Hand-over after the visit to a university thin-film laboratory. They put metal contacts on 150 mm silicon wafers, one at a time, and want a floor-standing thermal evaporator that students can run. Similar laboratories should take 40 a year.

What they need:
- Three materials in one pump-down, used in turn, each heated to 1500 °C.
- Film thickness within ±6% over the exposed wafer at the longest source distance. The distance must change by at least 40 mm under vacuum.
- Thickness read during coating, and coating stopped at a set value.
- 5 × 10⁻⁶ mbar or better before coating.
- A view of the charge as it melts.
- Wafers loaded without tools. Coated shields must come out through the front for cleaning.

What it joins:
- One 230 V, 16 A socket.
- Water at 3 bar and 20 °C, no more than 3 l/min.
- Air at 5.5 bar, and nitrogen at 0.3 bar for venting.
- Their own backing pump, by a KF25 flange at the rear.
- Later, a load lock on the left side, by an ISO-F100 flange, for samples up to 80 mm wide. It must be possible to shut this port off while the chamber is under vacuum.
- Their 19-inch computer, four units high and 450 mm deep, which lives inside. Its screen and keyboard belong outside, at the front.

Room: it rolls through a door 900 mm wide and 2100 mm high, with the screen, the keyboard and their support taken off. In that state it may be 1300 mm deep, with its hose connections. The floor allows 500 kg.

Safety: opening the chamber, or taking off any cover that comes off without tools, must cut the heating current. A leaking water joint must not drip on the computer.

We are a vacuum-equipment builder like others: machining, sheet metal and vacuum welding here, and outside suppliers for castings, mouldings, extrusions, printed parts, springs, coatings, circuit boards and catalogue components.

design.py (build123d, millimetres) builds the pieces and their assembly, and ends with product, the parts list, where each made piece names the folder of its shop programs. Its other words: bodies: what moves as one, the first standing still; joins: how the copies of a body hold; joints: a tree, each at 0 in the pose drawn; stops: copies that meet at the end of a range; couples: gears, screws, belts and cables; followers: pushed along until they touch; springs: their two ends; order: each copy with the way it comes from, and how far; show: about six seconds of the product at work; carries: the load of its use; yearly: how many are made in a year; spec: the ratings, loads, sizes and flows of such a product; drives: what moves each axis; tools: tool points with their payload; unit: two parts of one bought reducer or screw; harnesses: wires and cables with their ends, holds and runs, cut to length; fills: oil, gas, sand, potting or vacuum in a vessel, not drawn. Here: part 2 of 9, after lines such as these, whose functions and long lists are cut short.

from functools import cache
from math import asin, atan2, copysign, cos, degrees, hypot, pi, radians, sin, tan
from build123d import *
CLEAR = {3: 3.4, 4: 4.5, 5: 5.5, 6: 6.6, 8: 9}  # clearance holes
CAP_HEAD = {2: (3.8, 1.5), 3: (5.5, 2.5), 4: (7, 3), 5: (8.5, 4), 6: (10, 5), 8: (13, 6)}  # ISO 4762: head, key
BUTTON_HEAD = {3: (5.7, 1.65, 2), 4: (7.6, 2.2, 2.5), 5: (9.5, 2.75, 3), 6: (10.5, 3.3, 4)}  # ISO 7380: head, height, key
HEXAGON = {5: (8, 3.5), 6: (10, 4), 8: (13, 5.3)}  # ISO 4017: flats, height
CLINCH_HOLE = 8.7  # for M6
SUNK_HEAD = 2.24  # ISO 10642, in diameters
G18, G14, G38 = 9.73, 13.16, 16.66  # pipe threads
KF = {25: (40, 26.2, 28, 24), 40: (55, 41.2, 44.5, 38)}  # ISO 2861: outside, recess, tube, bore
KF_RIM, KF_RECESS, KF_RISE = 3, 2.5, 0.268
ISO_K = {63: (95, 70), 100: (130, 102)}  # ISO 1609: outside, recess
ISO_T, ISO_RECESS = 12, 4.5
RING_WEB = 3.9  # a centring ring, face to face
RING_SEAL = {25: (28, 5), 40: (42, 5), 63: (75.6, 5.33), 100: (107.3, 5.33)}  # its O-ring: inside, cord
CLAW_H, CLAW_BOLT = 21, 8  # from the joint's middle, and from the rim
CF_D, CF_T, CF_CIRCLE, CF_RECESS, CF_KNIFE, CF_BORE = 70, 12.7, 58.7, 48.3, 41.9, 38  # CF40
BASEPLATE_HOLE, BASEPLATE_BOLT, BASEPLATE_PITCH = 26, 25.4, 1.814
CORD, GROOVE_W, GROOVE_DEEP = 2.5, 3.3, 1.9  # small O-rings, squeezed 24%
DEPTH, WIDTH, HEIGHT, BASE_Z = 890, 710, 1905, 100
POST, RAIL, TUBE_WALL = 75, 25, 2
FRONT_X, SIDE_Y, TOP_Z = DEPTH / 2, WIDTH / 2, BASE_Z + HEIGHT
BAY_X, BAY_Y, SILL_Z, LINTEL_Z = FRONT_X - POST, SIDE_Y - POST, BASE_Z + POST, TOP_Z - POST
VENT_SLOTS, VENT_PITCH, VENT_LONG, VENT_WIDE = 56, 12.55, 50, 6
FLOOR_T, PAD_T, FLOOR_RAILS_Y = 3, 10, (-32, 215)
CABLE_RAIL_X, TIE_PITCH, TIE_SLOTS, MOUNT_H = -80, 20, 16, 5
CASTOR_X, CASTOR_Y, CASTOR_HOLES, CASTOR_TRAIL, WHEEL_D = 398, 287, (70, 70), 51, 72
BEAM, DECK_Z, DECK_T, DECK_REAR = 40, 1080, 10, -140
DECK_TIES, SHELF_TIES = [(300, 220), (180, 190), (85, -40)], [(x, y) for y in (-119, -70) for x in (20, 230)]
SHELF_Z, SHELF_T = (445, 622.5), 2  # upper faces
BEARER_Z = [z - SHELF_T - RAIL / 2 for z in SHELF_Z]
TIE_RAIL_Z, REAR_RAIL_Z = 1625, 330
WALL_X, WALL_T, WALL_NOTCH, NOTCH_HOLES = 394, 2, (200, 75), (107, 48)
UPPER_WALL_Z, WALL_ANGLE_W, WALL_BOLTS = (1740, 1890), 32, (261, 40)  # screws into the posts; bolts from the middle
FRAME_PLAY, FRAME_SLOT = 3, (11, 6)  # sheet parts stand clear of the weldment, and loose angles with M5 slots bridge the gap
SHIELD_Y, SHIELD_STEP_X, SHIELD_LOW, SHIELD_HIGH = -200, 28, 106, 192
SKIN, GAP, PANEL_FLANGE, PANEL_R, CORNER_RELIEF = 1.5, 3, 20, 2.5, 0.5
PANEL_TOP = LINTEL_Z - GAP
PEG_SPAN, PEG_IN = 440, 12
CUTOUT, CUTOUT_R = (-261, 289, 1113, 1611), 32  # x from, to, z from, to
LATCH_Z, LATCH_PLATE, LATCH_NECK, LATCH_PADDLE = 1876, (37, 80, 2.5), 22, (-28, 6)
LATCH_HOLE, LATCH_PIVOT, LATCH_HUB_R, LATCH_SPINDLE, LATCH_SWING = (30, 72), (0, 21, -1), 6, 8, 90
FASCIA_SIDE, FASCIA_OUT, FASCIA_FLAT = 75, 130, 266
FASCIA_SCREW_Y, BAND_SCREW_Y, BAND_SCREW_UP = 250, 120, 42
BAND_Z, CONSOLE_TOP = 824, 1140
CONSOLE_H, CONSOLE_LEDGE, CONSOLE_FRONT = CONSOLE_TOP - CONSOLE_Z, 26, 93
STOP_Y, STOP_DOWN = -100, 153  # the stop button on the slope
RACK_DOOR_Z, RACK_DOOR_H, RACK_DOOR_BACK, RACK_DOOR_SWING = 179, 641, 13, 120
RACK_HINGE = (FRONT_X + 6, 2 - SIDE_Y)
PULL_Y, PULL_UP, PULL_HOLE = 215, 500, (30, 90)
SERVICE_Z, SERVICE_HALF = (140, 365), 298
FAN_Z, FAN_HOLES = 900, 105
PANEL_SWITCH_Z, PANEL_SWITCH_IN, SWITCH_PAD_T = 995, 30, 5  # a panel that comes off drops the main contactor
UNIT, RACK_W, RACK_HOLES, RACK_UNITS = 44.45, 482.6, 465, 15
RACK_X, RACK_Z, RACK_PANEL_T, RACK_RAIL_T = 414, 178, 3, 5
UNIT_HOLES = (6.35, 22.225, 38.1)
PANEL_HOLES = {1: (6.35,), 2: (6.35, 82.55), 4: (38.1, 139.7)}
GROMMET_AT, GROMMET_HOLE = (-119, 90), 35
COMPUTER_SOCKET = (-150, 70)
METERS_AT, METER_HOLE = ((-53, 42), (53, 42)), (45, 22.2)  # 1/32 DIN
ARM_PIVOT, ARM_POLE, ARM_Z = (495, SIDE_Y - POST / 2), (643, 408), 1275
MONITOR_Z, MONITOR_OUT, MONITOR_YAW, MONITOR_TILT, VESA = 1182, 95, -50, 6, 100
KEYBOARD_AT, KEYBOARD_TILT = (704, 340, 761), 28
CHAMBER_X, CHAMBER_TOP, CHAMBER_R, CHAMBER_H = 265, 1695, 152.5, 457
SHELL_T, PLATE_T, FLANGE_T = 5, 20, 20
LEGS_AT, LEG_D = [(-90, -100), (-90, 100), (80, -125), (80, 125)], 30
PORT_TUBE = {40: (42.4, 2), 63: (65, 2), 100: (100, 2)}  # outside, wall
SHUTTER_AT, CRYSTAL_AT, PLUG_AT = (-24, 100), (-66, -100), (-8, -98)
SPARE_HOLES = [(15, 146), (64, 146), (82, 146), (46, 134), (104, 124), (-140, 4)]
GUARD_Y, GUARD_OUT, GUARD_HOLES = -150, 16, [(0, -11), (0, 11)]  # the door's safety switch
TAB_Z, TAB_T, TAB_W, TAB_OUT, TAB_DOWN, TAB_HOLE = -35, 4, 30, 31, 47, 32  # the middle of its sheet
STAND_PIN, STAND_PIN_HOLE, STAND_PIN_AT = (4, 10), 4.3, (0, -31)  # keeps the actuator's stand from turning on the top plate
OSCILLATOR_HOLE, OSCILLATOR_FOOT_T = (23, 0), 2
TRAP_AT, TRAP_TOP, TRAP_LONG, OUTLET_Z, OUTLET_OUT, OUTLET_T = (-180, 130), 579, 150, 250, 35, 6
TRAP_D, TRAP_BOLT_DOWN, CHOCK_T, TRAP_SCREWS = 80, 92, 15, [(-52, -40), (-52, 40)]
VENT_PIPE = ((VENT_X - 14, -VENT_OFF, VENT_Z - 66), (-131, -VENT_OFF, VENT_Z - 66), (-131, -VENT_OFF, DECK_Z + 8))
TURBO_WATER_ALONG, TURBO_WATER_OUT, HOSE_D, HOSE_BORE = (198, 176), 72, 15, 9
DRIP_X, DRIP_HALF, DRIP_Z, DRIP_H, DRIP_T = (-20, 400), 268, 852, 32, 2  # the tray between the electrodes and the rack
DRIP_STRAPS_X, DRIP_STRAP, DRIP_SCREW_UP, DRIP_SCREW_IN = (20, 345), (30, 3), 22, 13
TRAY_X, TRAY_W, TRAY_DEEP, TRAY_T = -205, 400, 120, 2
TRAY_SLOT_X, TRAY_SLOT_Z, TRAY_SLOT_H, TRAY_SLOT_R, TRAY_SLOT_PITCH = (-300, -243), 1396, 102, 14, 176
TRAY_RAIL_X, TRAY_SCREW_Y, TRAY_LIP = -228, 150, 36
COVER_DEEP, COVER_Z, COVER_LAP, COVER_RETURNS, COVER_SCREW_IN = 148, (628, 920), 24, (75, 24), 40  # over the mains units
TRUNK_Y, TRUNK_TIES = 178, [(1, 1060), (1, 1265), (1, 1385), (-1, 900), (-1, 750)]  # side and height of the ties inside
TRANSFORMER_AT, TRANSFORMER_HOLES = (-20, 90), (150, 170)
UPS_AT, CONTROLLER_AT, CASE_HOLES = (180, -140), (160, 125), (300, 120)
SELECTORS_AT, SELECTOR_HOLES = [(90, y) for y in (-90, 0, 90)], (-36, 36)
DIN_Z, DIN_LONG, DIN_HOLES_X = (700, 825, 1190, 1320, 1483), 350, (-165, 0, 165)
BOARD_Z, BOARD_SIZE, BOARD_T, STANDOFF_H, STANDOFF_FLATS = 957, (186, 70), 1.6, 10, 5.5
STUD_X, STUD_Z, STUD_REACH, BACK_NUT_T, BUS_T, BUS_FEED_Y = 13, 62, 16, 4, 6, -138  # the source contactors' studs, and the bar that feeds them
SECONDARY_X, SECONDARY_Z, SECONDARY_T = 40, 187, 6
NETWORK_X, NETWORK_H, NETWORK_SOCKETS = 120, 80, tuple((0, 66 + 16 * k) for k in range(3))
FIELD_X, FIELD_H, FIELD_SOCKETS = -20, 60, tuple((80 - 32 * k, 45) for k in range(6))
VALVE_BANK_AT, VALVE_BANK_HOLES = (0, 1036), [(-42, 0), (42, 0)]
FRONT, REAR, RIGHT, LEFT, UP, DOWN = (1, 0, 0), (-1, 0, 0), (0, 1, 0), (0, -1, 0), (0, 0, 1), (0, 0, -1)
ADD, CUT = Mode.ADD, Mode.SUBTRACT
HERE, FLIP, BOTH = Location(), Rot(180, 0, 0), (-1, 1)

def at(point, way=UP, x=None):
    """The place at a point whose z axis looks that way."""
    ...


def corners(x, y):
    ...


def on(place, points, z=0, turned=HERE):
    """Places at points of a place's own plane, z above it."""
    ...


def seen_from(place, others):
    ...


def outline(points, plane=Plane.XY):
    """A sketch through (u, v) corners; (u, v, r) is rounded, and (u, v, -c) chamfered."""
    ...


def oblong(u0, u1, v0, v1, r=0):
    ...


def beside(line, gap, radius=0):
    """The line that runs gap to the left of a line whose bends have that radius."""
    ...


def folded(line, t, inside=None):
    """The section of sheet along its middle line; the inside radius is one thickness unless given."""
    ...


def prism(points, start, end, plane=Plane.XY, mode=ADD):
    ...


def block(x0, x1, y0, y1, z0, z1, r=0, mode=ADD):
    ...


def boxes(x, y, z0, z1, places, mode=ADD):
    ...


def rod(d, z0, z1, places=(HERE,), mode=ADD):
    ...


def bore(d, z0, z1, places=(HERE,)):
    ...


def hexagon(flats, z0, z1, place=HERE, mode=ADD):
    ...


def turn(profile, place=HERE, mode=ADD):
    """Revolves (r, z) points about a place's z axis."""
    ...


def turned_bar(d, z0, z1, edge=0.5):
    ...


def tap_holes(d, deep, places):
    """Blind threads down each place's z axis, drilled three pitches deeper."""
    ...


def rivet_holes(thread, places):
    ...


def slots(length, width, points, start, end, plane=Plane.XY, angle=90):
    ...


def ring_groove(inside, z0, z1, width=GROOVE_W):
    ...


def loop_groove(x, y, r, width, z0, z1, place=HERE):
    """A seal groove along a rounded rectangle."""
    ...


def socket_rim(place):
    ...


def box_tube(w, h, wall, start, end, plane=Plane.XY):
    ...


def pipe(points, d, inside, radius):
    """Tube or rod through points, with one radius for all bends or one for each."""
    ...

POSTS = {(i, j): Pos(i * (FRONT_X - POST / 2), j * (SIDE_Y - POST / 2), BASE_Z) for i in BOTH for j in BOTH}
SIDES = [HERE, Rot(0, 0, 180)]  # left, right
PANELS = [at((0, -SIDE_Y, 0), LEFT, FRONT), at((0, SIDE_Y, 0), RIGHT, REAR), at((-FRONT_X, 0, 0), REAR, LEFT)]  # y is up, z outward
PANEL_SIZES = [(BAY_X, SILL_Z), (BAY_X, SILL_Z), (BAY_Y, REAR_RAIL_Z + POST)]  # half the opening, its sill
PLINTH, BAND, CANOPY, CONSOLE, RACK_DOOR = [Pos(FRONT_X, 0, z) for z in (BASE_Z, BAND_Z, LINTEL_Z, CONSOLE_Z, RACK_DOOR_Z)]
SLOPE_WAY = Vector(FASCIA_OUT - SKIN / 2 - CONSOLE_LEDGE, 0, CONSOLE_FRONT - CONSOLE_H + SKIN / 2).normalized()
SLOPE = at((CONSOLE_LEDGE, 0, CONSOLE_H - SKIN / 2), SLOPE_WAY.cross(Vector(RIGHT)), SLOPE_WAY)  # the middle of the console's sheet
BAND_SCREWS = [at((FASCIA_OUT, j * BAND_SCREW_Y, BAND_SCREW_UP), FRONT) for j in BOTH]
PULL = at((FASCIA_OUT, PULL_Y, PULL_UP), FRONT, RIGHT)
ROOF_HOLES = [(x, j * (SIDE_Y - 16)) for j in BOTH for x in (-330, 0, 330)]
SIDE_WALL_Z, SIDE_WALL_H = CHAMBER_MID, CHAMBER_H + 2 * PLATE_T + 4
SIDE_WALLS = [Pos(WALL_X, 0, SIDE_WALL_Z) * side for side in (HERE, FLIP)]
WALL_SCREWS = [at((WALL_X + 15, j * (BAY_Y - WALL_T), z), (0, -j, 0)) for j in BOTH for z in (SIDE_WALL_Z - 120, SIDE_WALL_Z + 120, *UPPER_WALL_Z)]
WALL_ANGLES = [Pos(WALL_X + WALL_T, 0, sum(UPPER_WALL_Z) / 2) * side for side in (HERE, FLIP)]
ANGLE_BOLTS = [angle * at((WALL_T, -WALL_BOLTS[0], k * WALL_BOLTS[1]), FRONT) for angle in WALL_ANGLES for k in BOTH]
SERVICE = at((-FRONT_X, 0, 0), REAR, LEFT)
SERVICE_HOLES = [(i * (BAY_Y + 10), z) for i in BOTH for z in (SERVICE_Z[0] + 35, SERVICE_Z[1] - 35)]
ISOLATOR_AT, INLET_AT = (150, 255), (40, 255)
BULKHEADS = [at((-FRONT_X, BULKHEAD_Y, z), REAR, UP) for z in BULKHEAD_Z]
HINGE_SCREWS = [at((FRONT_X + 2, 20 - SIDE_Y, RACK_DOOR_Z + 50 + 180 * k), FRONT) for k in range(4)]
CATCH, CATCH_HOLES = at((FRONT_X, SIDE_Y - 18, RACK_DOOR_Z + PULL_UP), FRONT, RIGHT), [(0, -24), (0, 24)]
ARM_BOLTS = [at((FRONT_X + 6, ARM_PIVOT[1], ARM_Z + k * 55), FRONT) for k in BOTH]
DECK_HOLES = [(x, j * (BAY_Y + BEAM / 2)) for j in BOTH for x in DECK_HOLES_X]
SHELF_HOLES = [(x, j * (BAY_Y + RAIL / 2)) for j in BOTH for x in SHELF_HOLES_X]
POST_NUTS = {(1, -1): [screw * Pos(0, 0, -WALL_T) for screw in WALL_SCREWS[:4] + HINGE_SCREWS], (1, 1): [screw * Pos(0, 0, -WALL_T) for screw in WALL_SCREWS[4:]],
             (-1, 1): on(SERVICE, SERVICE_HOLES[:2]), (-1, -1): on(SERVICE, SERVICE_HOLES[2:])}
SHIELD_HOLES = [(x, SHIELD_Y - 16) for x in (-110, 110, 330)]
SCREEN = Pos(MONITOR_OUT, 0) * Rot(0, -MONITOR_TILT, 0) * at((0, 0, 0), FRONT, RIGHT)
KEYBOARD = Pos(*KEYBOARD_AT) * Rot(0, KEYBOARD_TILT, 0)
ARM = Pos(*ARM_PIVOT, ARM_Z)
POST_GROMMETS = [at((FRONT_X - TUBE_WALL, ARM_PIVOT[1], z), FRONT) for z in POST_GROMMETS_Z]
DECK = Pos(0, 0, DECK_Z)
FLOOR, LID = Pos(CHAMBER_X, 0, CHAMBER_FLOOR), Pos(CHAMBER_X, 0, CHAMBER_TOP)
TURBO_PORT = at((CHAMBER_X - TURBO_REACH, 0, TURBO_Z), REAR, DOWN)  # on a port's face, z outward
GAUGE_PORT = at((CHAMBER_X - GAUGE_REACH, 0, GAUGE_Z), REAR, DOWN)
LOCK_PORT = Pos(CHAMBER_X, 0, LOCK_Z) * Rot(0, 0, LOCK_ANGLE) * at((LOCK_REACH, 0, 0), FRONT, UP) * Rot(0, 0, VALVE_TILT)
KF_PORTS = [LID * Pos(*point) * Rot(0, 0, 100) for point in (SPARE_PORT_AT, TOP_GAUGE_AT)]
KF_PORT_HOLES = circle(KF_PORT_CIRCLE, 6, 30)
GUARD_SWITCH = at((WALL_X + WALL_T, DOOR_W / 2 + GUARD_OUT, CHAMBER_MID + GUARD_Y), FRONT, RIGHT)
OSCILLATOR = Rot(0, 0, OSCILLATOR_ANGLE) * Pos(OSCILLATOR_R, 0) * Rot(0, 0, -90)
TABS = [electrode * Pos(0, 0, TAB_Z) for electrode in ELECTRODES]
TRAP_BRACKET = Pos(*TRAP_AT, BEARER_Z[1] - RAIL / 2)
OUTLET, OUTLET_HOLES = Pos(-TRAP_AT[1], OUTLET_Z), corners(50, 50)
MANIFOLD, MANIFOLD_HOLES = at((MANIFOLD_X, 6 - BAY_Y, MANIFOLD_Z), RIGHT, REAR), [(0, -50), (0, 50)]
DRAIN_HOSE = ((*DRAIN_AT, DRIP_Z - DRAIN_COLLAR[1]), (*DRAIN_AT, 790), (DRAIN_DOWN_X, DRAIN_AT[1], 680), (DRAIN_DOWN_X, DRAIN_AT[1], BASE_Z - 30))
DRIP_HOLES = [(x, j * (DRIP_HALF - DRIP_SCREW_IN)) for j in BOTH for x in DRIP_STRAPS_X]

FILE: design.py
PLATE = at((TRAY_X - TRAY_T, 0, 0), REAR, LEFT)  # the inner face of the electrical tray; y is up
TRAY_RAILS = [Pos(TRAY_RAIL_X, 0, BEARER_Z[1]), Pos(TRAY_RAIL_X, 0, TIE_RAIL_Z) * FLIP]
TIE_MOUNTS = [*[at((TRAY_RAIL_X - RAIL / 2, y, BEARER_Z[1]), REAR, UP) for y in (56, -10, -56, -TRUNK_Y)], *[at((-305, -BAY_Y, z), RIGHT, UP) for z in BEARER_Z],
              at((DRIP_STRAPS_X[0], -DRIP_HALF, DRIP_Z + DRIP_H + 12), RIGHT, REAR)]
TRAY_SLOTS = [at((0, j * TRAY_W / 2, TRAY_SLOT_Z - k * TRAY_SLOT_PITCH), (0, j, 0), FRONT) for j in BOTH for k in range(3)]
TRAY_SCREWS = [rail * Pos(0, j * TRAY_SCREW_Y, RAIL / 2 + TRAY_T) for rail in TRAY_RAILS for j in BOTH]
COVER_NUTS = [at((TRAY_X - TRAY_DEEP + COVER_LAP / 2, j * TRAY_W / 2, z - k * COVER_SCREW_IN), (0, j, 0)) for j in BOTH for z, k in zip(COVER_Z, BOTH)]
FRAME_NUTS = {  # M5 rivet nuts, by the tube that they are set in
    "Front left post-1": POST_NUTS[1, -1], "Front right post-1": POST_NUTS[1, 1], "Rear right post-1": POST_NUTS[-1, 1], "Rear left post-1": POST_NUTS[-1, -1],
    "Top rail-1": on(HERE, ROOF_HOLES[:3], TOP_Z), "Top rail-2": on(HERE, ROOF_HOLES[3:], TOP_Z),
    **{f"Shelf bearer-{k + 1}": on(HERE, SHELF_HOLES[2:] if k % 2 else SHELF_HOLES[:2], BEARER_Z[k // 2] + RAIL / 2) for k in range(4)},
    "Tray rail-1": [screw * Pos(0, 0, -TRAY_T) for screw in TRAY_SCREWS[:2]] + on(TRAP_BRACKET, TRAP_SCREWS, 0, FLIP),
    "Tray rail-2": [screw * Pos(0, 0, -TRAY_T) for screw in TRAY_SCREWS[2:]]}
DIN_RAILS = on(PLATE, [(0, z) for z in DIN_Z])
DIN_HOLES = [(x, z) for z in DIN_Z for x in DIN_HOLES_X]
PLATE_HOLES = DIN_HOLES + [(VALVE_BANK_AT[0] + x, VALVE_BANK_AT[1] + y) for x, y in VALVE_BANK_HOLES]
NETWORK, FIELDS = DIN_RAILS[4] * Pos(NETWORK_X, 0), [rail * Pos(FIELD_X, 0) for rail in DIN_RAILS[3:]]
ON_FLOOR = Pos(0, 0, BASE_Z + FLOOR_T)
SELECTORS = on(DECK, SELECTORS_AT, -DECK_T, FLIP)
BOARD, BUS = PLATE * Pos(0, BOARD_Z, STANDOFF_H), SELECTORS[1] * Pos(-STUD_X, 0, STUD_Z)
SECONDARIES = [at((i * SECONDARY_X, -i * SECONDARY_T / 2, SECONDARY_Z), (0, -i, 0)) for i in BOTH]
BOLTED_LUGS = [*[(tab * at((-TAB_OUT - TAB_T / 2, 0, -TAB_HOLE), REAR), TAB_T) for tab in TABS],  # the face under a cable's lug, and the copper behind it
               *[(ON_FLOOR * Pos(*TRANSFORMER_AT) * lug, SECONDARY_T) for lug in SECONDARIES], (BUS * Pos(0, BUS_FEED_Y, BUS_T), BUS_T)]
LUG_WAYS = [*[DOWN] * 4, (-0.6, 0, 0.8), (-1, 0, 1), REAR]
CABLE_LUGS = [*[at(face.position, face.z_axis.direction, out) for (face, _), out in zip(BOLTED_LUGS, LUG_WAYS)], *[selector * Pos(STUD_X, 0, STUD_Z) for selector in SELECTORS]]
EARTH_STUDS = [  # the inlet's, the terminal row's, and then a pair for each lead from the frame
    *[("Floor-1", ON_FLOOR * Pos(-385, y)) for y in (15, 65, -110)], ("Service panel-1", SERVICE * Pos(90, 215) * FLIP),
    ("Rear rail-2", at((RAIL - FRONT_X, -120, REAR_RAIL_Z + POST / 2), FRONT)), ("Rear panel-1", PANELS[2] * Pos(195, 465, -SKIN) * FLIP),
    *[stud for side, panel, name in zip(SIDES, PANELS, ("Left panel-1", "Right panel-1")) for stud in (("Floor-1", side * ON_FLOOR * Pos(170, -290)), (name, panel * Pos(250, 240, -SKIN) * FLIP))],
    ("Front left post-1", at((FRONT_X, -300, 215), FRONT)), ("Rack door end-1", RACK_DOOR * Pos(40, -325, SKIN)), ("Front right post-1", at((BAY_X, 300, 1170), REAR)),
    ("Roof-1", Pos(223, -50, TOP_Z) * FLIP)]


# ---- Standard parts


@cache
def make_cap_screw(d, length):
    with BuildPart() as screw:
        rod(d, -length, 0)
        rod(CAP_HEAD[d][0], 0, d)
        hexagon(CAP_HEAD[d][1], 0.45 * d, d, mode=CUT)
    return screw.part


@cache
def make_vented_screw(d, length):
    with BuildPart() as screw:
        add(make_cap_screw(d, length))
        bore(d / 4, -length, d)
    return screw.part


@cache
def make_sunk_screw(d, length):
    head = SUNK_HEAD * d / 2
    with BuildPart() as screw:
        turn([(0, -length), (d / 2, -length), (d / 2, d / 2 - head), (head, 0), (0, 0)])
        hexagon(BUTTON_HEAD[d][2], -0.4 * d, 0, mode=CUT)
    return screw.part


@cache
def make_spring_pin(d, length):
    with BuildPart() as pin:
        turned_bar(d, 0, length, 0.3)
        bore(0.6 * d, 0, length)
        block(-0.2, 0.2, -d, 0, 0, length, mode=CUT)
    return pin.part


@cache
def make_button_screw(d, length):
    head, high, key = BUTTON_HEAD[d]
    with BuildPart() as screw:
        turn([(0, -length), (d / 2, -length), (d / 2, 0), (head / 2, 0), (head / 2, 0.5), (0.32 * head, high, d / 2), (0, high)])
        hexagon(key, 0.3 * high, high, mode=CUT)
    return screw.part


@cache
def make_hex_bolt(d, length):
    with BuildPart() as bolt:
        rod(d, -length, 0)
        hexagon(HEXAGON[d][0], 0, HEXAGON[d][1])
    return bolt.part


@cache
def make_set_screw(d, length):
    with BuildPart() as screw:
        rod(d, -length, 0)
        hexagon(d / 2, -d / 2, 0, mode=CUT)
    return screw.part


@cache
def make_nut(d, flats, high):
    with BuildPart() as nut:
        hexagon(flats, 0, high)
        bore(d, 0, high)
    return nut.part


@cache
def make_sleeve(inside, outside, length):
    """Washers, dowels and bearing rings; springs and bellows without their coils and folds"""
    with BuildPart() as sleeve:
        rod(outside, 0, length)
        if inside:
            bore(inside, 0, length)
    return sleeve.part


@cache
def make_collar(inside, outside, length, thread, *heights):
    with BuildPart() as collar:
        rod(outside, 0, length)
        bore(inside, 0, length)
        bore(thread, 0, outside / 2, [at((0, 0, z), FRONT) for z in heights])
    return collar.part


@cache
def make_clinch_nut():
    with BuildPart() as nut:
        rod(11, 0, 4)
        rod(CLINCH_HOLE, -0.9, 0)
        bore(6, -0.9, 4)
    return nut.part


@cache
def make_o_ring(inside, cord=CORD):
    with BuildPart() as ring:
        Torus((inside + cord) / 2, cord / 2)
    return ring.part


@cache
def make_loop_ring(x, y, r, cord):
    """An O-ring as it lies in a rectangular groove."""
    path = outline(oblong(-x / 2, x / 2, -y / 2, y / 2, r)).wire()
    with BuildPart() as ring:
        with BuildSketch(Plane(origin=path @ 0, z_dir=path % 0)):
            Circle(cord / 2)
        sweep(path=path)
    return ring.part


@cache
def make_centring_ring(recess, seat):
    with BuildPart() as ring:
        rod(recess - 0.2, -RING_WEB / 2 - 2, RING_WEB / 2 + 2)
        rod(seat, -RING_WEB / 2, RING_WEB / 2)
        bore(recess - 2.2, -4, 4)
    return ring.part


@cache
def make_outer_ring(size):
    """It backs the O-ring, and shows between the rims of two clamp flanges."""
    inside, cord = RING_SEAL[size]
    with BuildPart() as ring:
        rod(ISO_K[size][0] - 1, -RING_WEB / 2, RING_WEB / 2)
        chamfer(ring.edges().filter_by(GeomType.CIRCLE), 0.8)
        bore(inside + 2 * cord, -RING_WEB, RING_WEB)
    return ring.part


@cache
def make_screened_ring(recess, seat):
    """Its mesh keeps splinters out of the pump."""
    with BuildPart() as ring:
        add(make_centring_ring(recess, seat))
        for y in range(-45, 46, 10):
            boxes(2 * ((recess / 2 - 0.6) ** 2 - y**2) ** 0.5, 0.6, -0.3, 0.3, [Rot(0, 0, angle) * Pos(0, y) for angle in (0, 90)])
    return ring.part


@cache
def make_kf_clamp(j):
    """The half on that side of y = 0; the other one has the wing nut."""
    def flank(r):
        return RING_WEB / 2 + KF_RIM + KF_RISE * (KF[25][0] / 2 - r)

    with BuildPart() as clamp:
        rod(55, -8, 8)
        block(-37, 41, -9, 9, -8, 8, 3)  # hinge and lugs
        turn([(0, -8), (16, -8), (16, -flank(16)), (21, -flank(21)), (21, flank(21)), (16, flank(16)), (16, 8), (0, 8)], mode=CUT)
        boxes(90, 60, -8, 8, [(0, -j * 30)], CUT)
        block(0, 41, -1, 1, -8, 8, mode=CUT)
        if j > 0:
            bore(5.4, 0, 9, [at((35, 0, 0), RIGHT)])
        else:
            rod(5, -9, 9, [at((35, 0, 0), LEFT)])
            rod(10, 9, 17, [at((35, 0, 0), LEFT)])
            block(33.5, 36.5, -23, -13, -13, 13)
    return clamp.part


@cache
def make_claw(hole):
    """One of a pair; the flange's rim touches x = 0."""
    back = RING_WEB / 2 + ISO_T
    with BuildPart() as claw:
        prism([(0.8, 0.5), (0.8, back + 0.3), (-3.6, back + 0.3), (-3.6, back - 2), (-6.5, back - 2), (-6.5, CLAW_H), (17, CLAW_H, 2), (17, 0.5)], -8.5, 8.5, Plane.XZ)
        bore(hole, 0, CLAW_H, [(CLAW_BOLT, 0)])
    return claw.part


@cache
def make_cf_gasket():
    face = [(18.5, 1), (CF_KNIFE / 2 - 0.13, 1), (CF_KNIFE / 2, 0.65), (CF_KNIFE / 2 + 0.97, 1), (CF_RECESS / 2 - 0.08, 1)]
    with BuildPart() as gasket:
        turn(face + [(r, -z) for r, z in face[::-1]])
    return gasket.part


@cache
def make_push_fitting():
    with BuildPart() as fitting:
        rod(G18, -5, 0)
        hexagon(13, 0, 12)
        rod(11, 12, 17)
        bore(4, -5, 17)
    return fitting.part


@cache
def make_hose(points, d, inside, radius):
    with BuildPart() as hose:
        pipe(points, d, inside, radius)
    return hose.part


# ---- Frame


@cache
def make_post(i, j):
    """i: front 1, rear -1; j: right 1, left -1."""
    place = POSTS[i, j]
    with BuildPart() as post:
        box_tube(POST, POST, TUBE_WALL, 0, HEIGHT)
        rivet_holes(5, seen_from(place, POST_NUTS[i, j]))
        if (i, j) == (1, 1):
            rivet_holes(4, seen_from(place, on(CATCH, CATCH_HOLES)))
            bore(CLEAR[8], -POST - 6, 0, seen_from(place, ARM_BOLTS))
            bore(16.5, -POST - 6, -POST, seen_from(place, ARM_BOLTS))
            bore(GROMMET_HOLE, -1, TUBE_WALL, seen_from(place, POST_GROMMETS))
        if (i, j) == (-1, -1):
            bore(20.5, -POST, 0, seen_from(place, BULKHEADS[:2]))
            bore(12.5, -POST, 0, seen_from(place, BULKHEADS[2:]))
    return post.part


@cache
def make_top_rail():
    with BuildPart() as rail:
        box_tube(RAIL, POST, TUBE_WALL, -BAY_X, BAY_X, Plane.YZ)
        rivet_holes(5, [Pos(x, y + SIDE_Y - RAIL / 2, POST / 2) for x, y in ROOF_HOLES[:3]])
    return rail.part


@cache
def make_cross_rail(drilled):
    with BuildPart() as rail:
        box_tube(RAIL, POST, TUBE_WALL, -BAY_Y, BAY_Y, Plane.XZ)
        if drilled:
            screws = [at((0, j * FASCIA_SCREW_Y, 0), FRONT) for j in BOTH]
            bore(CLEAR[6], 0, RAIL, screws)
            bore(12, -RAIL, 0, screws)  # lets the head through
    return rail.part


@cache
def make_vent_rail():
    with BuildPart() as rail:
        prism(folded([(RAIL, 1), (1, 1), (1, POST - 1), (RAIL, POST - 1)], 2), -BAY_X, BAY_X, Plane.YZ)
        slots(VENT_LONG, VENT_WIDE, [((k - (VENT_SLOTS - 1) / 2) * VENT_PITCH, POST / 2) for k in range(VENT_SLOTS)], -2, 0, Plane.XZ)
    return rail.part


@cache
def make_floor():
    x, y = FRONT_X - RAIL, SIDE_Y - RAIL
    with BuildPart() as floor:
        block(-x, x, -BAY_Y, BAY_Y, 0, FLOOR_T)
        block(-BAY_X, BAY_X, -y, y, 0, FLOOR_T)
        bore(CLEAR[8], 0, FLOOR_T, on(Pos(*TRANSFORMER_AT), corners(*TRANSFORMER_HOLES)))
        bore(CLEAR[5], 0, FLOOR_T, on(Pos(*UPS_AT), corners(*CASE_HOLES)))
        bore(HOSE_D + 1, 0, FLOOR_T, [DRAIN_HOSE[-1][:2]])
    return floor.part


@cache
def make_castor_pad():
    with BuildPart() as pad:
        block(-46, 46, -50, 50, 0, PAD_T, 5)
        bore(8, 0, PAD_T, corners(*CASTOR_HOLES))
    return pad.part


@cache
def make_side_member(size, wall, thread=0, holes_x=()):
    """A beam or bearer between two posts, drilled alike for either side."""
    with BuildPart() as member:
        box_tube(size, size, wall, -BAY_X, BAY_X, Plane.YZ)
        if thread:
            rivet_holes(thread, [Pos(i * x, 0, size / 2) for i in BOTH for x in holes_x])
    return member.part


@cache
def make_manifold_plate():
    half = (BEARER_Z[1] - BEARER_Z[0]) / 2 + 8
    with BuildPart() as plate:
        block(-35, 35, -half, half, -6, 0, 3)
        bore(5, -6, 0, MANIFOLD_HOLES)
    return plate.part


@cache
def make_tray_rail():
    with BuildPart() as rail:
        box_tube(RAIL, RAIL, TUBE_WALL, -BAY_Y, BAY_Y, Plane.XZ)
        rivet_holes(5, [Pos(0, j * TRAY_SCREW_Y, RAIL / 2) for j in BOTH])
        rivet_holes(5, on(Pos(TRAP_AT[0] - TRAY_RAIL_X, TRAP_AT[1]), TRAP_SCREWS, -RAIL / 2, FLIP))
    return rail.part


@cache
def make_floor_rail():
    with BuildPart() as rail:
        box_tube(RAIL, RAIL, TUBE_WALL, RAIL - FRONT_X, FRONT_X - RAIL, Plane.YZ)
    return rail.part


@cache
def make_cable_rail():
    edge = (RAIL - TUBE_WALL) / 2
    with BuildPart() as rail:
        prism(folded([(-edge, -RAIL / 2), (-edge, edge), (RAIL / 2, edge)], TUBE_WALL), -BAY_Y, BAY_Y, Plane.XZ)
        slots(10, 4, [((k - (TIE_SLOTS - 1) / 2) * TIE_PITCH, -2) for k in range(TIE_SLOTS)], -RAIL / 2, 0, Plane.YZ)
    return rail.part


@cache
def make_rack_rail():
    high, t = RACK_UNITS * UNIT, RACK_RAIL_T
    with BuildPart() as rail:
        prism(folded([(-t / 2, 55), (-t / 2, t / 2), (-36, t / 2)], t), -high / 2, high / 2)
        bore(5, -t, 0, [at((0, BAY_Y - RACK_HOLES / 2, k * UNIT + z - high / 2), FRONT) for k in range(RACK_UNITS) for z in UNIT_HOLES])
    return rail.part


@cache
def make_lower_wall():
    with BuildPart() as wall:
        prism(folded([(WALL_T / 2, SIDE_WALL_Z - SIDE_WALL_H / 2 - CONSOLE_TOP), (WALL_T / 2, -4), (FRONT_X - RAIL - WALL_X, -4)], WALL_T), -BAY_Y, BAY_Y, Plane.XZ)
    return wall.part


@cache
def make_side_wall(switched=False):
    mid = WALL_T / 2
    with BuildPart() as wall:
        prism(folded([(25, mid - BAY_Y), (mid, mid - BAY_Y), (mid, -CHAMBER_R - SHELL_T - 2)], WALL_T), 0.5 - SIDE_WALL_H / 2, SIDE_WALL_H / 2 - 0.5)
        bore(CLEAR[5], -WALL_T, 0, seen_from(SIDE_WALLS[0], WALL_SCREWS[:2]))
        if switched:
            rivet_holes(4, seen_from(SIDE_WALLS[1], on(GUARD_SWITCH, GUARD_HOLES)))
            bore(10.5, -WALL_T, 0, seen_from(SIDE_WALLS[1], [GUARD_SWITCH]))
    return wall.part


@cache
def make_upper_wall():
    half = BAY_Y - FRAME_PLAY
    with BuildPart() as wall:
        prism(oblong(-half, half, 2, TOP_Z - CHAMBER_TOP - FRAME_PLAY, 2), 0, WALL_T, Plane.YZ)
        prism(oblong(-WALL_NOTCH[0] / 2, WALL_NOTCH[0] / 2, -10, WALL_NOTCH[1], 6), 0, WALL_T, Plane.YZ, CUT)
        bore(CLEAR[5], 0, WALL_T, [at((0, j * NOTCH_HOLES[0], NOTCH_HOLES[1]), FRONT) for j in BOTH])
        slots(*FRAME_SLOT, [(bolt.position.Y, bolt.position.Z - CHAMBER_TOP) for bolt in ANGLE_BOLTS], 0, WALL_T, Plane.YZ, 0)
    return wall.part


@cache
def make_wall_angle():
    mid, half = WALL_T / 2, sum(UPPER_WALL_Z) / 2 - CHAMBER_TOP - FRAME_PLAY
    with BuildPart() as angle:
        prism(folded([(RAIL - WALL_T - FRAME_PLAY / 2, mid - BAY_Y), (mid, mid - BAY_Y), (mid, WALL_ANGLE_W - BAY_Y)], WALL_T), -half, half)
        bore(CLEAR[5], -WALL_T, 0, seen_from(WALL_ANGLES[0], WALL_SCREWS[2:4] + ANGLE_BOLTS[:2]))
    return angle.part

@cache
def make_panel_peg():
    with BuildPart() as peg:
        turn([(0, 0), (6, 0), (6, GAP), (3, GAP), (3, GAP + 4), (1.5, GAP + 7), (0, GAP + 7)])
    return peg.part


@cache
def make_panel_stop():
    with BuildPart() as stop:
        block(-10, 10, -20, 20, -3, 0)
    return stop.part


@cache
def make_switch_pad():
    """Stainless, so that it keeps a safety switch or its magnet off the steel."""
    with BuildPart() as pad:
        block(-14, PANEL_SWITCH_IN, -20, 20, -SWITCH_PAD_T, 0, 2)
        bore(4, -SWITCH_PAD_T, 0, GUARD_HOLES)
        bore(10.5, -SWITCH_PAD_T, 0)
    return pad.part


@cache
def make_castor_plate():
    with BuildPart() as plate:
        block(-45, 45, -45, 45, -5, 0, 8)
        rod(60, -12, -5)  # ball race
        rod(14, -15.1, -12)  # king pin
        rod(20, -17, -15.1)
        bore(CLEAR[8], -5, 0, corners(*CASTOR_HOLES))
    return plate.part


@cache
def make_castor_fork():
    axle = WHEEL_D / 2 + PAD_T - BASE_Z
    hub = at((-CASTOR_TRAIL, 0, axle), LEFT)
    with BuildPart() as fork:
        prism([(24, -12), (-60, -12), (-60, axle - 14, 10), (24, axle - 14, 14)], -27, 27, Plane.XZ)
        block(-62, -12, -24, 24, axle - 14, -15, mode=CUT)
        bore(14.1, -15, -12)
        bore(21, -18, -15)
        turn([(0, 0), (10, 0), (10, -5), (21, -7), (21, -13, 2), (0, -13)], Pos(0, 0, axle - 14))  # levelling foot, raised
        rod(10, -27, 27, [hub])
        for z in (-33, 27):
            hexagon(13, z, z + 6, hub)
    return fork.part


@cache
def make_castor_wheel():
    with BuildPart() as wheel:
        turn([(5.05, -23.8), (12, -23.8), (12, -22), (WHEEL_D / 2, -22, 5), (WHEEL_D / 2, 22, 5), (12, 22), (12, 23.8), (5.05, 23.8)])
    return wheel.part


@cache
def make_deck():
    with BuildPart() as deck:
        block(DECK_REAR - 8, BAY_X - 2, -BAY_Y - BEAM, BAY_Y + BEAM, -DECK_T, 0, 5)
        block(CHAMBER_X - 80, CHAMBER_X + 80, -72, 72, -DECK_T, 0, 15, CUT)  # for the electrodes' cables and hoses
        bore(CLEAR[6], -DECK_T, 0, DECK_HOLES)
        bore(CLEAR[8], -DECK_T, 0, on(Pos(CHAMBER_X, 0), LEGS_AT))
        bore(5, -DECK_T, 0, SHIELD_HOLES + DRIP_HOLES + [(x + dx, y) for x, y in SELECTORS_AT for dx in SELECTOR_HOLES])
        bore(12.5, -DECK_T, 0, [VENT_PIPE[-1][:2]])
        bore(CLEAR[6], -DECK_T, 0, [(x, y + j * 7) for x, y in DECK_TIES for j in BOTH])
    return deck.part


@cache
def make_shield():
    rear, front = DECK_REAR + 1, BAY_X - 5
    with BuildPart() as shield:
        prism(folded([(-26, 1), (1, 1), (1, 10)], 2), rear, front, Plane.YZ)
        prism([(rear, 10), (front, 10), (front, SHIELD_HIGH, 6), (SHIELD_STEP_X, SHIELD_HIGH, 6), (SHIELD_STEP_X, SHIELD_LOW, 6), (rear, SHIELD_LOW, 6)], -2, 0, Plane.XZ)
        bore(CLEAR[5], 0, 2, on(Pos(0, -SHIELD_Y), SHIELD_HOLES))
    return shield.part


@cache
def make_shelf():
    rear, front, mid = -44, BAY_X - 4, -SHELF_T / 2
    with BuildPart() as shelf:
        prism(folded([(rear, -16), (rear, mid), (front, mid), (front, -16)], SHELF_T), 2 - BAY_Y, BAY_Y - 2, Plane.XZ)
        block(rear + 6, front - 6, -BAY_Y - RAIL, BAY_Y + RAIL, -SHELF_T, 0)
        bore(CLEAR[5], -SHELF_T, 0, SHELF_HOLES + on(Pos(*CONTROLLER_AT), corners(*CASE_HOLES)))
        slots(8, 3, [(x, y + j * 5) for x, y in SHELF_TIES for j in BOTH], -SHELF_T, 0, angle=0)
    return shelf.part


# ---- Panels


def panel_tray(half, sill):
    """A lift-off panel with four flanges; its outer face is z = 0."""
    x, low, mid, bend = half - GAP, sill + GAP, SKIN / 2, SKIN + PANEL_R + CORNER_RELIEF
    prism(folded([(mid - x, -PANEL_FLANGE), (mid - x, -mid), (x - mid, -mid), (x - mid, -PANEL_FLANGE)], SKIN, PANEL_R), bend - PANEL_TOP, -low - bend, Plane.XZ)
    prism(folded([(low + mid, -PANEL_FLANGE), (low + mid, -mid), (PANEL_TOP - mid, -mid), (PANEL_TOP - mid, -PANEL_FLANGE)], SKIN, PANEL_R), bend - x, x - bend, Plane.YZ)
    bore(6.6, 0, SKIN, [at((i * PEG_SPAN / 2, low, -PEG_IN), RIGHT) for i in BOTH])
    boxes(*LATCH_HOLE, -SKIN, 0, [(0, LATCH_Z)], CUT)


@cache
def make_left_panel():
    with BuildPart() as panel:
        panel_tray(*PANEL_SIZES[0])
        block(*CUTOUT, -SKIN, 0, CUTOUT_R, CUT)
    return panel.part


@cache
def make_right_panel():
    with BuildPart() as panel:
        panel_tray(*PANEL_SIZES[1])
    return panel.part


@cache
def make_rear_panel():
    with BuildPart() as panel:
        panel_tray(*PANEL_SIZES[2])
        slots(88, VENT_WIDE, [(10 * k, FAN_Z) for k in range(-5, 6)], -SKIN, 0)
        bore(CLEAR[4], -SKIN, 0, on(Pos(0, FAN_Z), corners(FAN_HOLES, FAN_HOLES)))
    return panel.part


@cache
def make_edge_trim(x0, x1, y0, y1, r, sheet):
    def edge(out):
        return oblong(x0 - out, x1 + out, y0 - out, y1 + out, r + out)

    with BuildPart() as trim:
        prism(edge(5), 0, 1.5)
        prism(edge(0), -sheet, 0)
        prism(edge(5), -sheet - 1.5, -sheet)
        prism(edge(-2), -sheet - 1.5, 1.5, mode=CUT)
    return trim.part


@cache
def make_latch_housing():
    (x, y, t), floor = LATCH_PLATE, LATCH_PIVOT[2] - LATCH_HUB_R - 0.1
    with BuildPart() as housing:
        block(-x / 2, x / 2, -y / 2, y / 2, 0, t, 6)
        fillet(housing.edges().group_by(Axis.Z)[-1], 1.5)
        boxes(*LATCH_HOLE, floor - 2, 0, [HERE])
        rod(18, -PANEL_FLANGE, floor, [LATCH_PIVOT[:2]])
        block(-LATCH_NECK / 2 - 0.3, LATCH_NECK / 2 + 0.3, -34, LATCH_PIVOT[1], floor, t, 2, CUT)  # the folded lever can't turn in this
        bore(26, floor, t, [LATCH_PIVOT[:2]])
        bore(LATCH_SPINDLE + 0.1, -PANEL_FLANGE, floor, [LATCH_PIVOT[:2]])
    return housing.part


@cache
def make_latch_lever():
    (x, _, t), (_, y, z), (tip, shoulder) = LATCH_PLATE, LATCH_PIVOT, LATCH_PADDLE
    with BuildPart() as lever:
        block(0.5 - x / 2, x / 2 - 0.5, tip, shoulder, t, z + LATCH_HUB_R, 4)
        block(-LATCH_NECK / 2, LATCH_NECK / 2, tip + 12, y, z - 2, z + LATCH_HUB_R)
        rod(2 * LATCH_HUB_R, -LATCH_NECK / 2, LATCH_NECK / 2, [at(LATCH_PIVOT, FRONT)])
        block(-LATCH_SPINDLE / 2 - 0.1, LATCH_SPINDLE / 2 + 0.1, y - 5.5, y + LATCH_HUB_R, z - LATCH_HUB_R, z + 5.2, mode=CUT)
        bore(3.1, -LATCH_NECK / 2, LATCH_NECK / 2, [at(LATCH_PIVOT, FRONT)])
    return lever.part


@cache
def make_latch_spindle():
    with BuildPart() as spindle:
        rod(LATCH_SPINDLE, -RAIL - 10, 3, [LATCH_PIVOT])
        rod(3, -LATCH_NECK / 2, LATCH_NECK / 2, [at(LATCH_PIVOT, FRONT)])
        hexagon(13, -RAIL, -PANEL_FLANGE - 0.1, Pos(*LATCH_PIVOT[:2]))
    return spindle.part


@cache
def make_latch_pawl():
    """It turns up behind the frame's rail."""
    with BuildPart() as pawl:
        block(-10, 10, LATCH_PIVOT[1] - 10, LINTEL_Z - LATCH_Z + 10, -RAIL - 4, -RAIL, 5)
        hexagon(13, -RAIL - 9, -RAIL - 4, Pos(*LATCH_PIVOT[:2]))
        bore(LATCH_SPINDLE, -RAIL - 9, -RAIL, [LATCH_PIVOT[:2]])
    return pawl.part


@cache
def make_retainer(x, y):
    """The frame that holds a unit in its panel from behind."""
    with BuildPart() as retainer:
        boxes(x + 6, y + 6, -6, 0, [HERE])
        boxes(x, y, -6, 0, [HERE], CUT)
    return retainer.part


@cache
def make_fan():
    with BuildPart() as fan:
        block(-60, 60, -60, 60, -25, 0, 6)
        bore(114, -25, 0)
        rod(44, -24, 0)
        boxes(118, 5, -3, 0, [HERE, Rot(0, 0, 90)])
        boxes(36, 22, -0.6, 0.6, [Rot(0, 0, 72 * k) * Pos(36, 0, -14) * Rot(40, 0, 0) for k in range(5)])
        bore(4, -25, 0, corners(FAN_HOLES, FAN_HOLES))
    return fan.part


@cache
def make_roof():
    with BuildPart() as roof:
        block(6 - FRONT_X, FRONT_X - 6, 6 - SIDE_Y, SIDE_Y - 6, 0, SKIN, 3)
        bore(CLEAR[5], 0, SKIN, ROOF_HOLES)
    return roof.part


@cache
def make_service_panel():
    with BuildPart() as panel:
        block(-SERVICE_HALF, SERVICE_HALF, *SERVICE_Z, 0, 2, 3)
        bore(CLEAR[5], 0, 2, SERVICE_HOLES + on(OUTLET, OUTLET_HOLES))
        bore(42, 0, 2, [OUTLET])
        bore(22.5, 0, 2, [ISOLATOR_AT])
        bore(20.5, 0, 2, [INLET_AT])
    return panel.part


# ---- Canopy, console, band, rack door and plinth; x = 0 is the face of the posts


def fascia_line(back):
    """The middle of the sheet, seen from above."""
    side, out = SIDE_Y - SKIN / 2, FASCIA_OUT - SKIN / 2
    return [(back, -side), (FASCIA_SIDE, -side), (out, -FASCIA_FLAT), (out, FASCIA_FLAT), (FASCIA_SIDE, side), (back, side)]


@cache
def make_fascia_wrap(screwed=False):
    with BuildPart() as wrap:
        prism(folded(fascia_line(SKIN), SKIN), 0, POST)
        if screwed:
            bore(CLINCH_HOLE, -SKIN, 0, BAND_SCREWS)
    return wrap.part


@cache
def make_fascia_plate(back, drained=False):
    with BuildPart() as plate:
        prism(beside(fascia_line(back), SKIN / 2, 1.5 * SKIN), 0, SKIN)
        if drained:
            bore(5, 0, SKIN, [(FASCIA_OUT / 2, 0)])
    return plate.part


@cache
def make_fascia_lid():
    with BuildPart() as lid:
        prism(beside(fascia_line(3 * SKIN), SKIN / 2, 1.5 * SKIN), POST - SKIN, POST)
        prism(folded([(SKIN / 2, 20), (SKIN / 2, POST - SKIN / 2), (10, POST - SKIN / 2)], SKIN), -BAY_Y, BAY_Y, Plane.XZ)
        bore(CLINCH_HOLE, 0, SKIN, [at((0, j * FASCIA_SCREW_Y, POST / 2), FRONT) for j in BOTH])
    return lid.part


@cache
def make_console_face():
    top, out, half = CONSOLE_H - SKIN / 2, FASCIA_OUT - SKIN / 2, SIDE_Y - SKIN
    shoulder, foot = [(x - CONSOLE_LEDGE) / SLOPE_WAY.X for x in (FASCIA_SIDE - 1.2, out - 1.2)]
    with BuildPart() as face:
        prism(folded([(SKIN / 2, CONSOLE_H - 47), (SKIN / 2, top), (CONSOLE_LEDGE, top), (out, CONSOLE_FRONT), (out, 1)], SKIN), -half, half, Plane.XZ)
        for j in BOTH:
            flat = j * (FASCIA_FLAT - 0.7)
            prism([(shoulder, j * half), (foot, flat), (foot + 100, flat), (foot + 100, j * half)], -70, 5, Plane(SLOPE), CUT)
        bore(22.5, -SKIN, SKIN, [SLOPE * Pos(STOP_DOWN, STOP_Y)])
        bore(CLINCH_HOLE, 0, SKIN, [at((0, j * FASCIA_SCREW_Y, CONSOLE_H - POST / 2), FRONT) for j in BOTH])
    return face.part


@cache
def make_console_cheek(j):
    line = fascia_line(SKIN)[:3]
    corner = Vector(line[2]) - Vector(line[1])
    shoulder = CONSOLE_H + (FASCIA_SIDE - 1 - CONSOLE_LEDGE) * SLOPE_WAY.Z / SLOPE_WAY.X
    with BuildPart() as cheek:
        prism(folded(line, SKIN), 1, CONSOLE_H)
        prism([(CONSOLE_LEDGE, CONSOLE_H), (FASCIA_SIDE - 1, shoulder), (FASCIA_OUT, shoulder), (FASCIA_OUT, CONSOLE_H)], 0, SIDE_Y, Plane.XZ, CUT)
        prism([(1, shoulder), (corner.length + 0.1, CONSOLE_FRONT), (corner.length + 0.1, shoulder)], -2, 2, Plane(line[1], corner, corner.cross(Vector(UP))), CUT)
        if j > 0:
            mirror(about=Plane.XZ, mode=Mode.REPLACE)
    return cheek.part


@cache
def make_stop_body():
    with BuildPart() as body:
        turn([(5.1, -11), (5.1, 8), (14.5, 8, 1), (14.5, 0), (11, 0), (11, -13), (0, -13), (0, -11)])
    return body.part


@cache
def make_switch_contacts(x, y, deep):
    with BuildPart() as contacts:
        block(-x / 2, x / 2, -y / 2, y / 2, -deep, -13, 3)
    return contacts.part


@cache
def make_stop_head():
    with BuildPart() as head:
        turn([(0, -7), (5, -7), (5, 12), (11, 12), (11, 16), (15, 21), (15, 31, 5), (0, 32)])
    return head.part


@cache
def make_rack_door():
    with BuildPart() as door:
        prism(folded(fascia_line(RACK_DOOR_BACK)[:5] + [(RACK_DOOR_BACK + SKIN / 2, y) for y in (SIDE_Y - SKIN / 2, SIDE_Y - 28)], SKIN), 0, RACK_DOOR_H)
        boxes(*PULL_HOLE, -SKIN, 0, [PULL], CUT)
    return door.part


@cache
def make_door_pull():
    with BuildPart() as pull:
        block(-19, 19, -49, 49, 0, 2, 5)
        boxes(*PULL_HOLE, -20, 0, [HERE])
        barb = PULL_HOLE[0] / 2 + 0.5
        prism([(-barb, -SKIN), (barb, -SKIN), (barb - 0.5, -6), (0.5 - barb, -6)], -20, 20, Plane.XZ)
        block(-13.5, 13.5, -43, 43, -18, 2, 4, CUT)
    return pull.part


@cache
def make_rack_hinge(moving):
    """A leaf of the continuous hinge, about its pin."""
    knuckles, start = 21, 5.5
    step, end = (RACK_DOOR_H - 2 * start) / knuckles, RACK_DOOR_H - start
    with BuildPart() as leaf:
        rod(7, start, end)
        if moving:
            block(0, 30, -0.5, 1.5, start, end)
        else:
            prism([(-6, -1), (0, -1), (0, 1), (-4, 1), (-4, 27), (-6, 27)], start, end)
            bore(CLEAR[5], -2, 0, seen_from(Pos(*RACK_HINGE, RACK_DOOR_Z), HINGE_SCREWS))
        bore(7.4, -0.1, step + 0.1, [(0, 0, start + k * step) for k in range(not moving, knuckles, 2)])
        rod(3.1 if moving else 3, start, end, mode=CUT if moving else ADD)
    return leaf.part


@cache
def make_magnetic_catch():
    with BuildPart() as catch:
        block(-8, 8, -30, 30, 0, 3, 3)
        block(-8, 8, -18, 18, 3, RACK_DOOR_BACK)
        bore(CLEAR[4], 0, 3, CATCH_HOLES)
    return catch.part


# ---- Rack; y is up, z outward


def rack_holes(units):
    return [(i * RACK_HOLES / 2, y) for i in BOTH for y in PANEL_HOLES[units]]


def rack_front(units):
    block(-RACK_W / 2, RACK_W / 2, 0.4, units * UNIT - 0.4, 0, RACK_PANEL_T)
    bore(CLEAR[5], 0, RACK_PANEL_T, rack_holes(units))


@cache
def make_rack_panel(units, grommet=False, meters=False):
    with BuildPart() as panel:
        rack_front(units)
        if grommet:
            bore(GROMMET_HOLE, 0, RACK_PANEL_T, [GROMMET_AT])
        if meters:
            boxes(*METER_HOLE, 0, RACK_PANEL_T, METERS_AT, CUT)
    return panel.part


@cache
def make_grommet(sheet):
    r = GROMMET_HOLE / 2
    with BuildPart() as grommet:
        turn([(13, -3), (r, -3), (r + 2, -1), (r + 2, 0), (r, 0), (r, sheet), (23, sheet), (23, sheet + 4, 3), (13, sheet + 4, 3)])
    return grommet.part


@cache
def make_tie_mount():
    with BuildPart() as mount:
        block(-9.5, 9.5, -9.5, 9.5, 0, 1.5, 1)
        block(-5, 5, -3, 3, 0, MOUNT_H)
        block(-2.5, 2.5, -3, 3, 1.5, MOUNT_H - 1.5, mode=CUT)
    return mount.part


@cache
def make_panel_meter():
    with BuildPart() as meter:
        block(-25, 25, -14, 14, 0, 9, 2)
        boxes(*METER_HOLE, -98, 0, [HERE])
        block(-20, 20, -3, 10, 8.5, 9, mode=CUT)  # display
        rod(5, 9, 9.6, [(x, -8.5) for x in (-15, -5, 5, 15)])  # keys
    return meter.part


@cache
def make_computer():
    rows = [68 + 24 * k for k in range(4)]
    with BuildPart() as computer:
        rack_front(4)
        block(-213, 213, 0, 176, -450, 0)
        socket_rim(Pos(*COMPUTER_SOCKET, -450) * FLIP)
        block(-213, 213, 2, 175, RACK_PANEL_T, 8)
        for x0, x1, y0, y1 in ((-207, 3, 39, 166), (-207, 3, 10, 36), (17, 203, 11, 166)):  # seams of the filter door, port strip and drive door
            loop_groove(x1 - x0, y1 - y0, 2, 1.5, 6, 8, Pos((x0 + x1) / 2, (y0 + y1) / 2))
        columns = [-192 + 7.6 * k for k in range(25)] + [x + 7.5 * k for x in (37, 160) for k in range(4)]
        boxes(3.2, 19, 4, 8, [(x, y) for x in columns for y in rows], CUT)
        block(-187, -173, 17, 31, 3, 8, mode=CUT)  # USB sockets
        bore(10, 3, 8, [(-161, 23)])
        rod(19, 8, 13, [(109, 149)])  # lock
        block(107, 111, 140, 158, 13, 22)
        block(108, 110, 130, 168, 22, 34, 0.8)  # the bow of its key
        for i in BOTH:
            pipe([(i * 220, 20, 2), (i * 220, 20, 38), (i * 220, 157, 38), (i * 220, 157, 2)], 12, 0, 14)
    return computer.part


@cache
def make_status_plate():
    with BuildPart() as plate:
        block(73, 144, 55, 120, 0, 1, 5)
        rod(3, 1, 1.6, [(85 + 12 * k, 82) for k in range(5)] + [(85 + 12 * k, 106) for k in (0, 2, 3, 4)])  # lamps
    return plate.part


# ---- Monitor, keyboard and their arm


@cache
def make_arm_bracket():
    back = FRONT_X - ARM_PIVOT[0]
    with BuildPart() as bracket:
        block(back, back + 6, -25, 25, -70, 70)
        for z in (-32, 20):
            prism([(back, -18), (18, -18, 17), (18, 18, 17), (back, 18)], z, z + 12)
        rod(16, -20, 20)
        bore(CLEAR[8], -6, 0, seen_from(ARM, ARM_BOLTS))
    return bracket.part


@cache
def make_swing_arm():
    pole = Vector(ARM_POLE) - Vector(ARM_PIVOT)
    tray = ARM.inverse() * KEYBOARD
    knuckle = (tray * Pos(30, pole.Y + ARM_PIVOT[1] - KEYBOARD_AT[1], -20)).position
    with BuildPart() as arm:
        prism(oblong(-20, pole.length + 20, -20, 20, 19), -19.9, 19.9, Plane((0, 0, 0), pole, UP))
        pipe([pole, (pole.X, pole.Y, knuckle.Z), knuckle], 30, 0, 35)
        for z in (-36, 30):
            rod(40, z, z + 6, [(pole.X, pole.Y, MONITOR_Z - ARM_Z)])  # collars
        prism(oblong(10, 60, -60, 100), -38, -4, Plane(tray))
        prism(oblong(0, 166, -210, 210, 5), -4, -2, Plane(tray))
        bore(16.1, -20, 20)
    return arm.part


@cache
def make_monitor_head():
    with BuildPart() as head:
        rod(44, -29.9, 29.9)
        block(0, 44, -16, 16, -22, 14)
        prism(oblong(-58, 58, -58, 58, 6), -53, -50, Plane(SCREEN))
        prism(oblong(-58, 58, -58, 58), -50, -40, Plane(SCREEN), CUT)
        bore(30.1, -30, 30)
        bore(CLEAR[4], -53, -50, on(SCREEN, corners(VESA, VESA)))
    return head.part


@cache
def make_monitor():
    with BuildPart() as monitor:
        block(-185, 185, -166, 154, -20, 0, 10)
        fillet(monitor.faces().sort_by(Axis.Z)[-1].edges(), 4)
        block(-150, 150, -172, 120, -50, -8, 6)
        block(-169, 169, -135, 135, -2, 0, mode=CUT)
        block(-173.5, 173.5, -139.5, 139.5, -4.3, -2, mode=CUT)  # the panel floats behind the bezel
        bore(4, -50, -40, corners(VESA, VESA))  # VESA 100
    return monitor.part


@cache
def make_screen():
    with BuildPart() as screen:
        block(-172, 172, -138, 138, -4, -2)
    return screen.part


@cache
def make_keyboard():
    keys = Pos(0, 0, 27) * Rot(0, 6, 0)
    with BuildPart() as keyboard:
        prism([(0, 0), (170, 0, 3), (170, 9.1, 3), (0, 27, 3)], -210, 210, Plane.XZ)
        boxes(15, 15, -1, 4, on(keys, [(18 + 19 * i, 19 * j) for i in range(6) for j in range(-10, 11)]))
        boxes(120, 30, -2, 0, [(80, -160), (80, 160)])  # adhesive pads
    return keyboard.part


# ---- Chamber weldment


def d_shape(r, z0, z1, mode=ADD):
    front = CHAMBER_R - FLANGE_T
    with BuildSketch(Plane.XY.offset(z0)) as sketch:
        with BuildLine():
            Polyline((0, -r), (front, -r), (front, r), (0, r))
            ThreePointArc((0, r), (-r, 0), (0, -r))
        make_face()
    extrude(sketch.sketch, amount=z1 - z0, dir=UP, mode=mode)


@cache
def make_chamber_shell():
    with BuildPart() as shell:
        d_shape(CHAMBER_R + SHELL_T, 0, CHAMBER_H)
        d_shape(CHAMBER_R, 0, CHAMBER_H, CUT)
        bore(PORT_TUBE[100][0] + 0.2, -120, 0, seen_from(FLOOR, [TURBO_PORT, LOCK_PORT]))
        bore(PORT_TUBE[63][0] + 0.2, -120, 0, seen_from(FLOOR, [GAUGE_PORT]))
    return shell.part


@cache
def make_top_plate():
    ports = seen_from(LID, KF_PORTS)
    with BuildPart() as plate:
        d_shape(CHAMBER_R + SHELL_T, -PLATE_T, 0)
        bore(PORT_TUBE[40][0] + 0.1, -PLATE_T, 0)
        ring_groove(PORT_TUBE[40][0] + 5, -PLATE_T, 2 - PLATE_T, 5)  # weld relief
        bore(BASEPLATE_HOLE, -PLATE_T, 0, [SHUTTER_AT, CRYSTAL_AT, PLUG_AT])
        bore(KF[40][3], -PLATE_T, 0, ports)  # KF40 ports
        bore(KF[40][1], -KF_RECESS, 0, ports)
        tap_holes(5, 11, [hole for port in ports for hole in on(port, KF_PORT_HOLES)] + SPARE_HOLES + [OSCILLATOR * Pos(*OSCILLATOR_HOLE)])
        bore(STAND_PIN[0], -7, 0, [Pos(*SHUTTER_AT) * Pos(*STAND_PIN_AT)])
    return plate.part
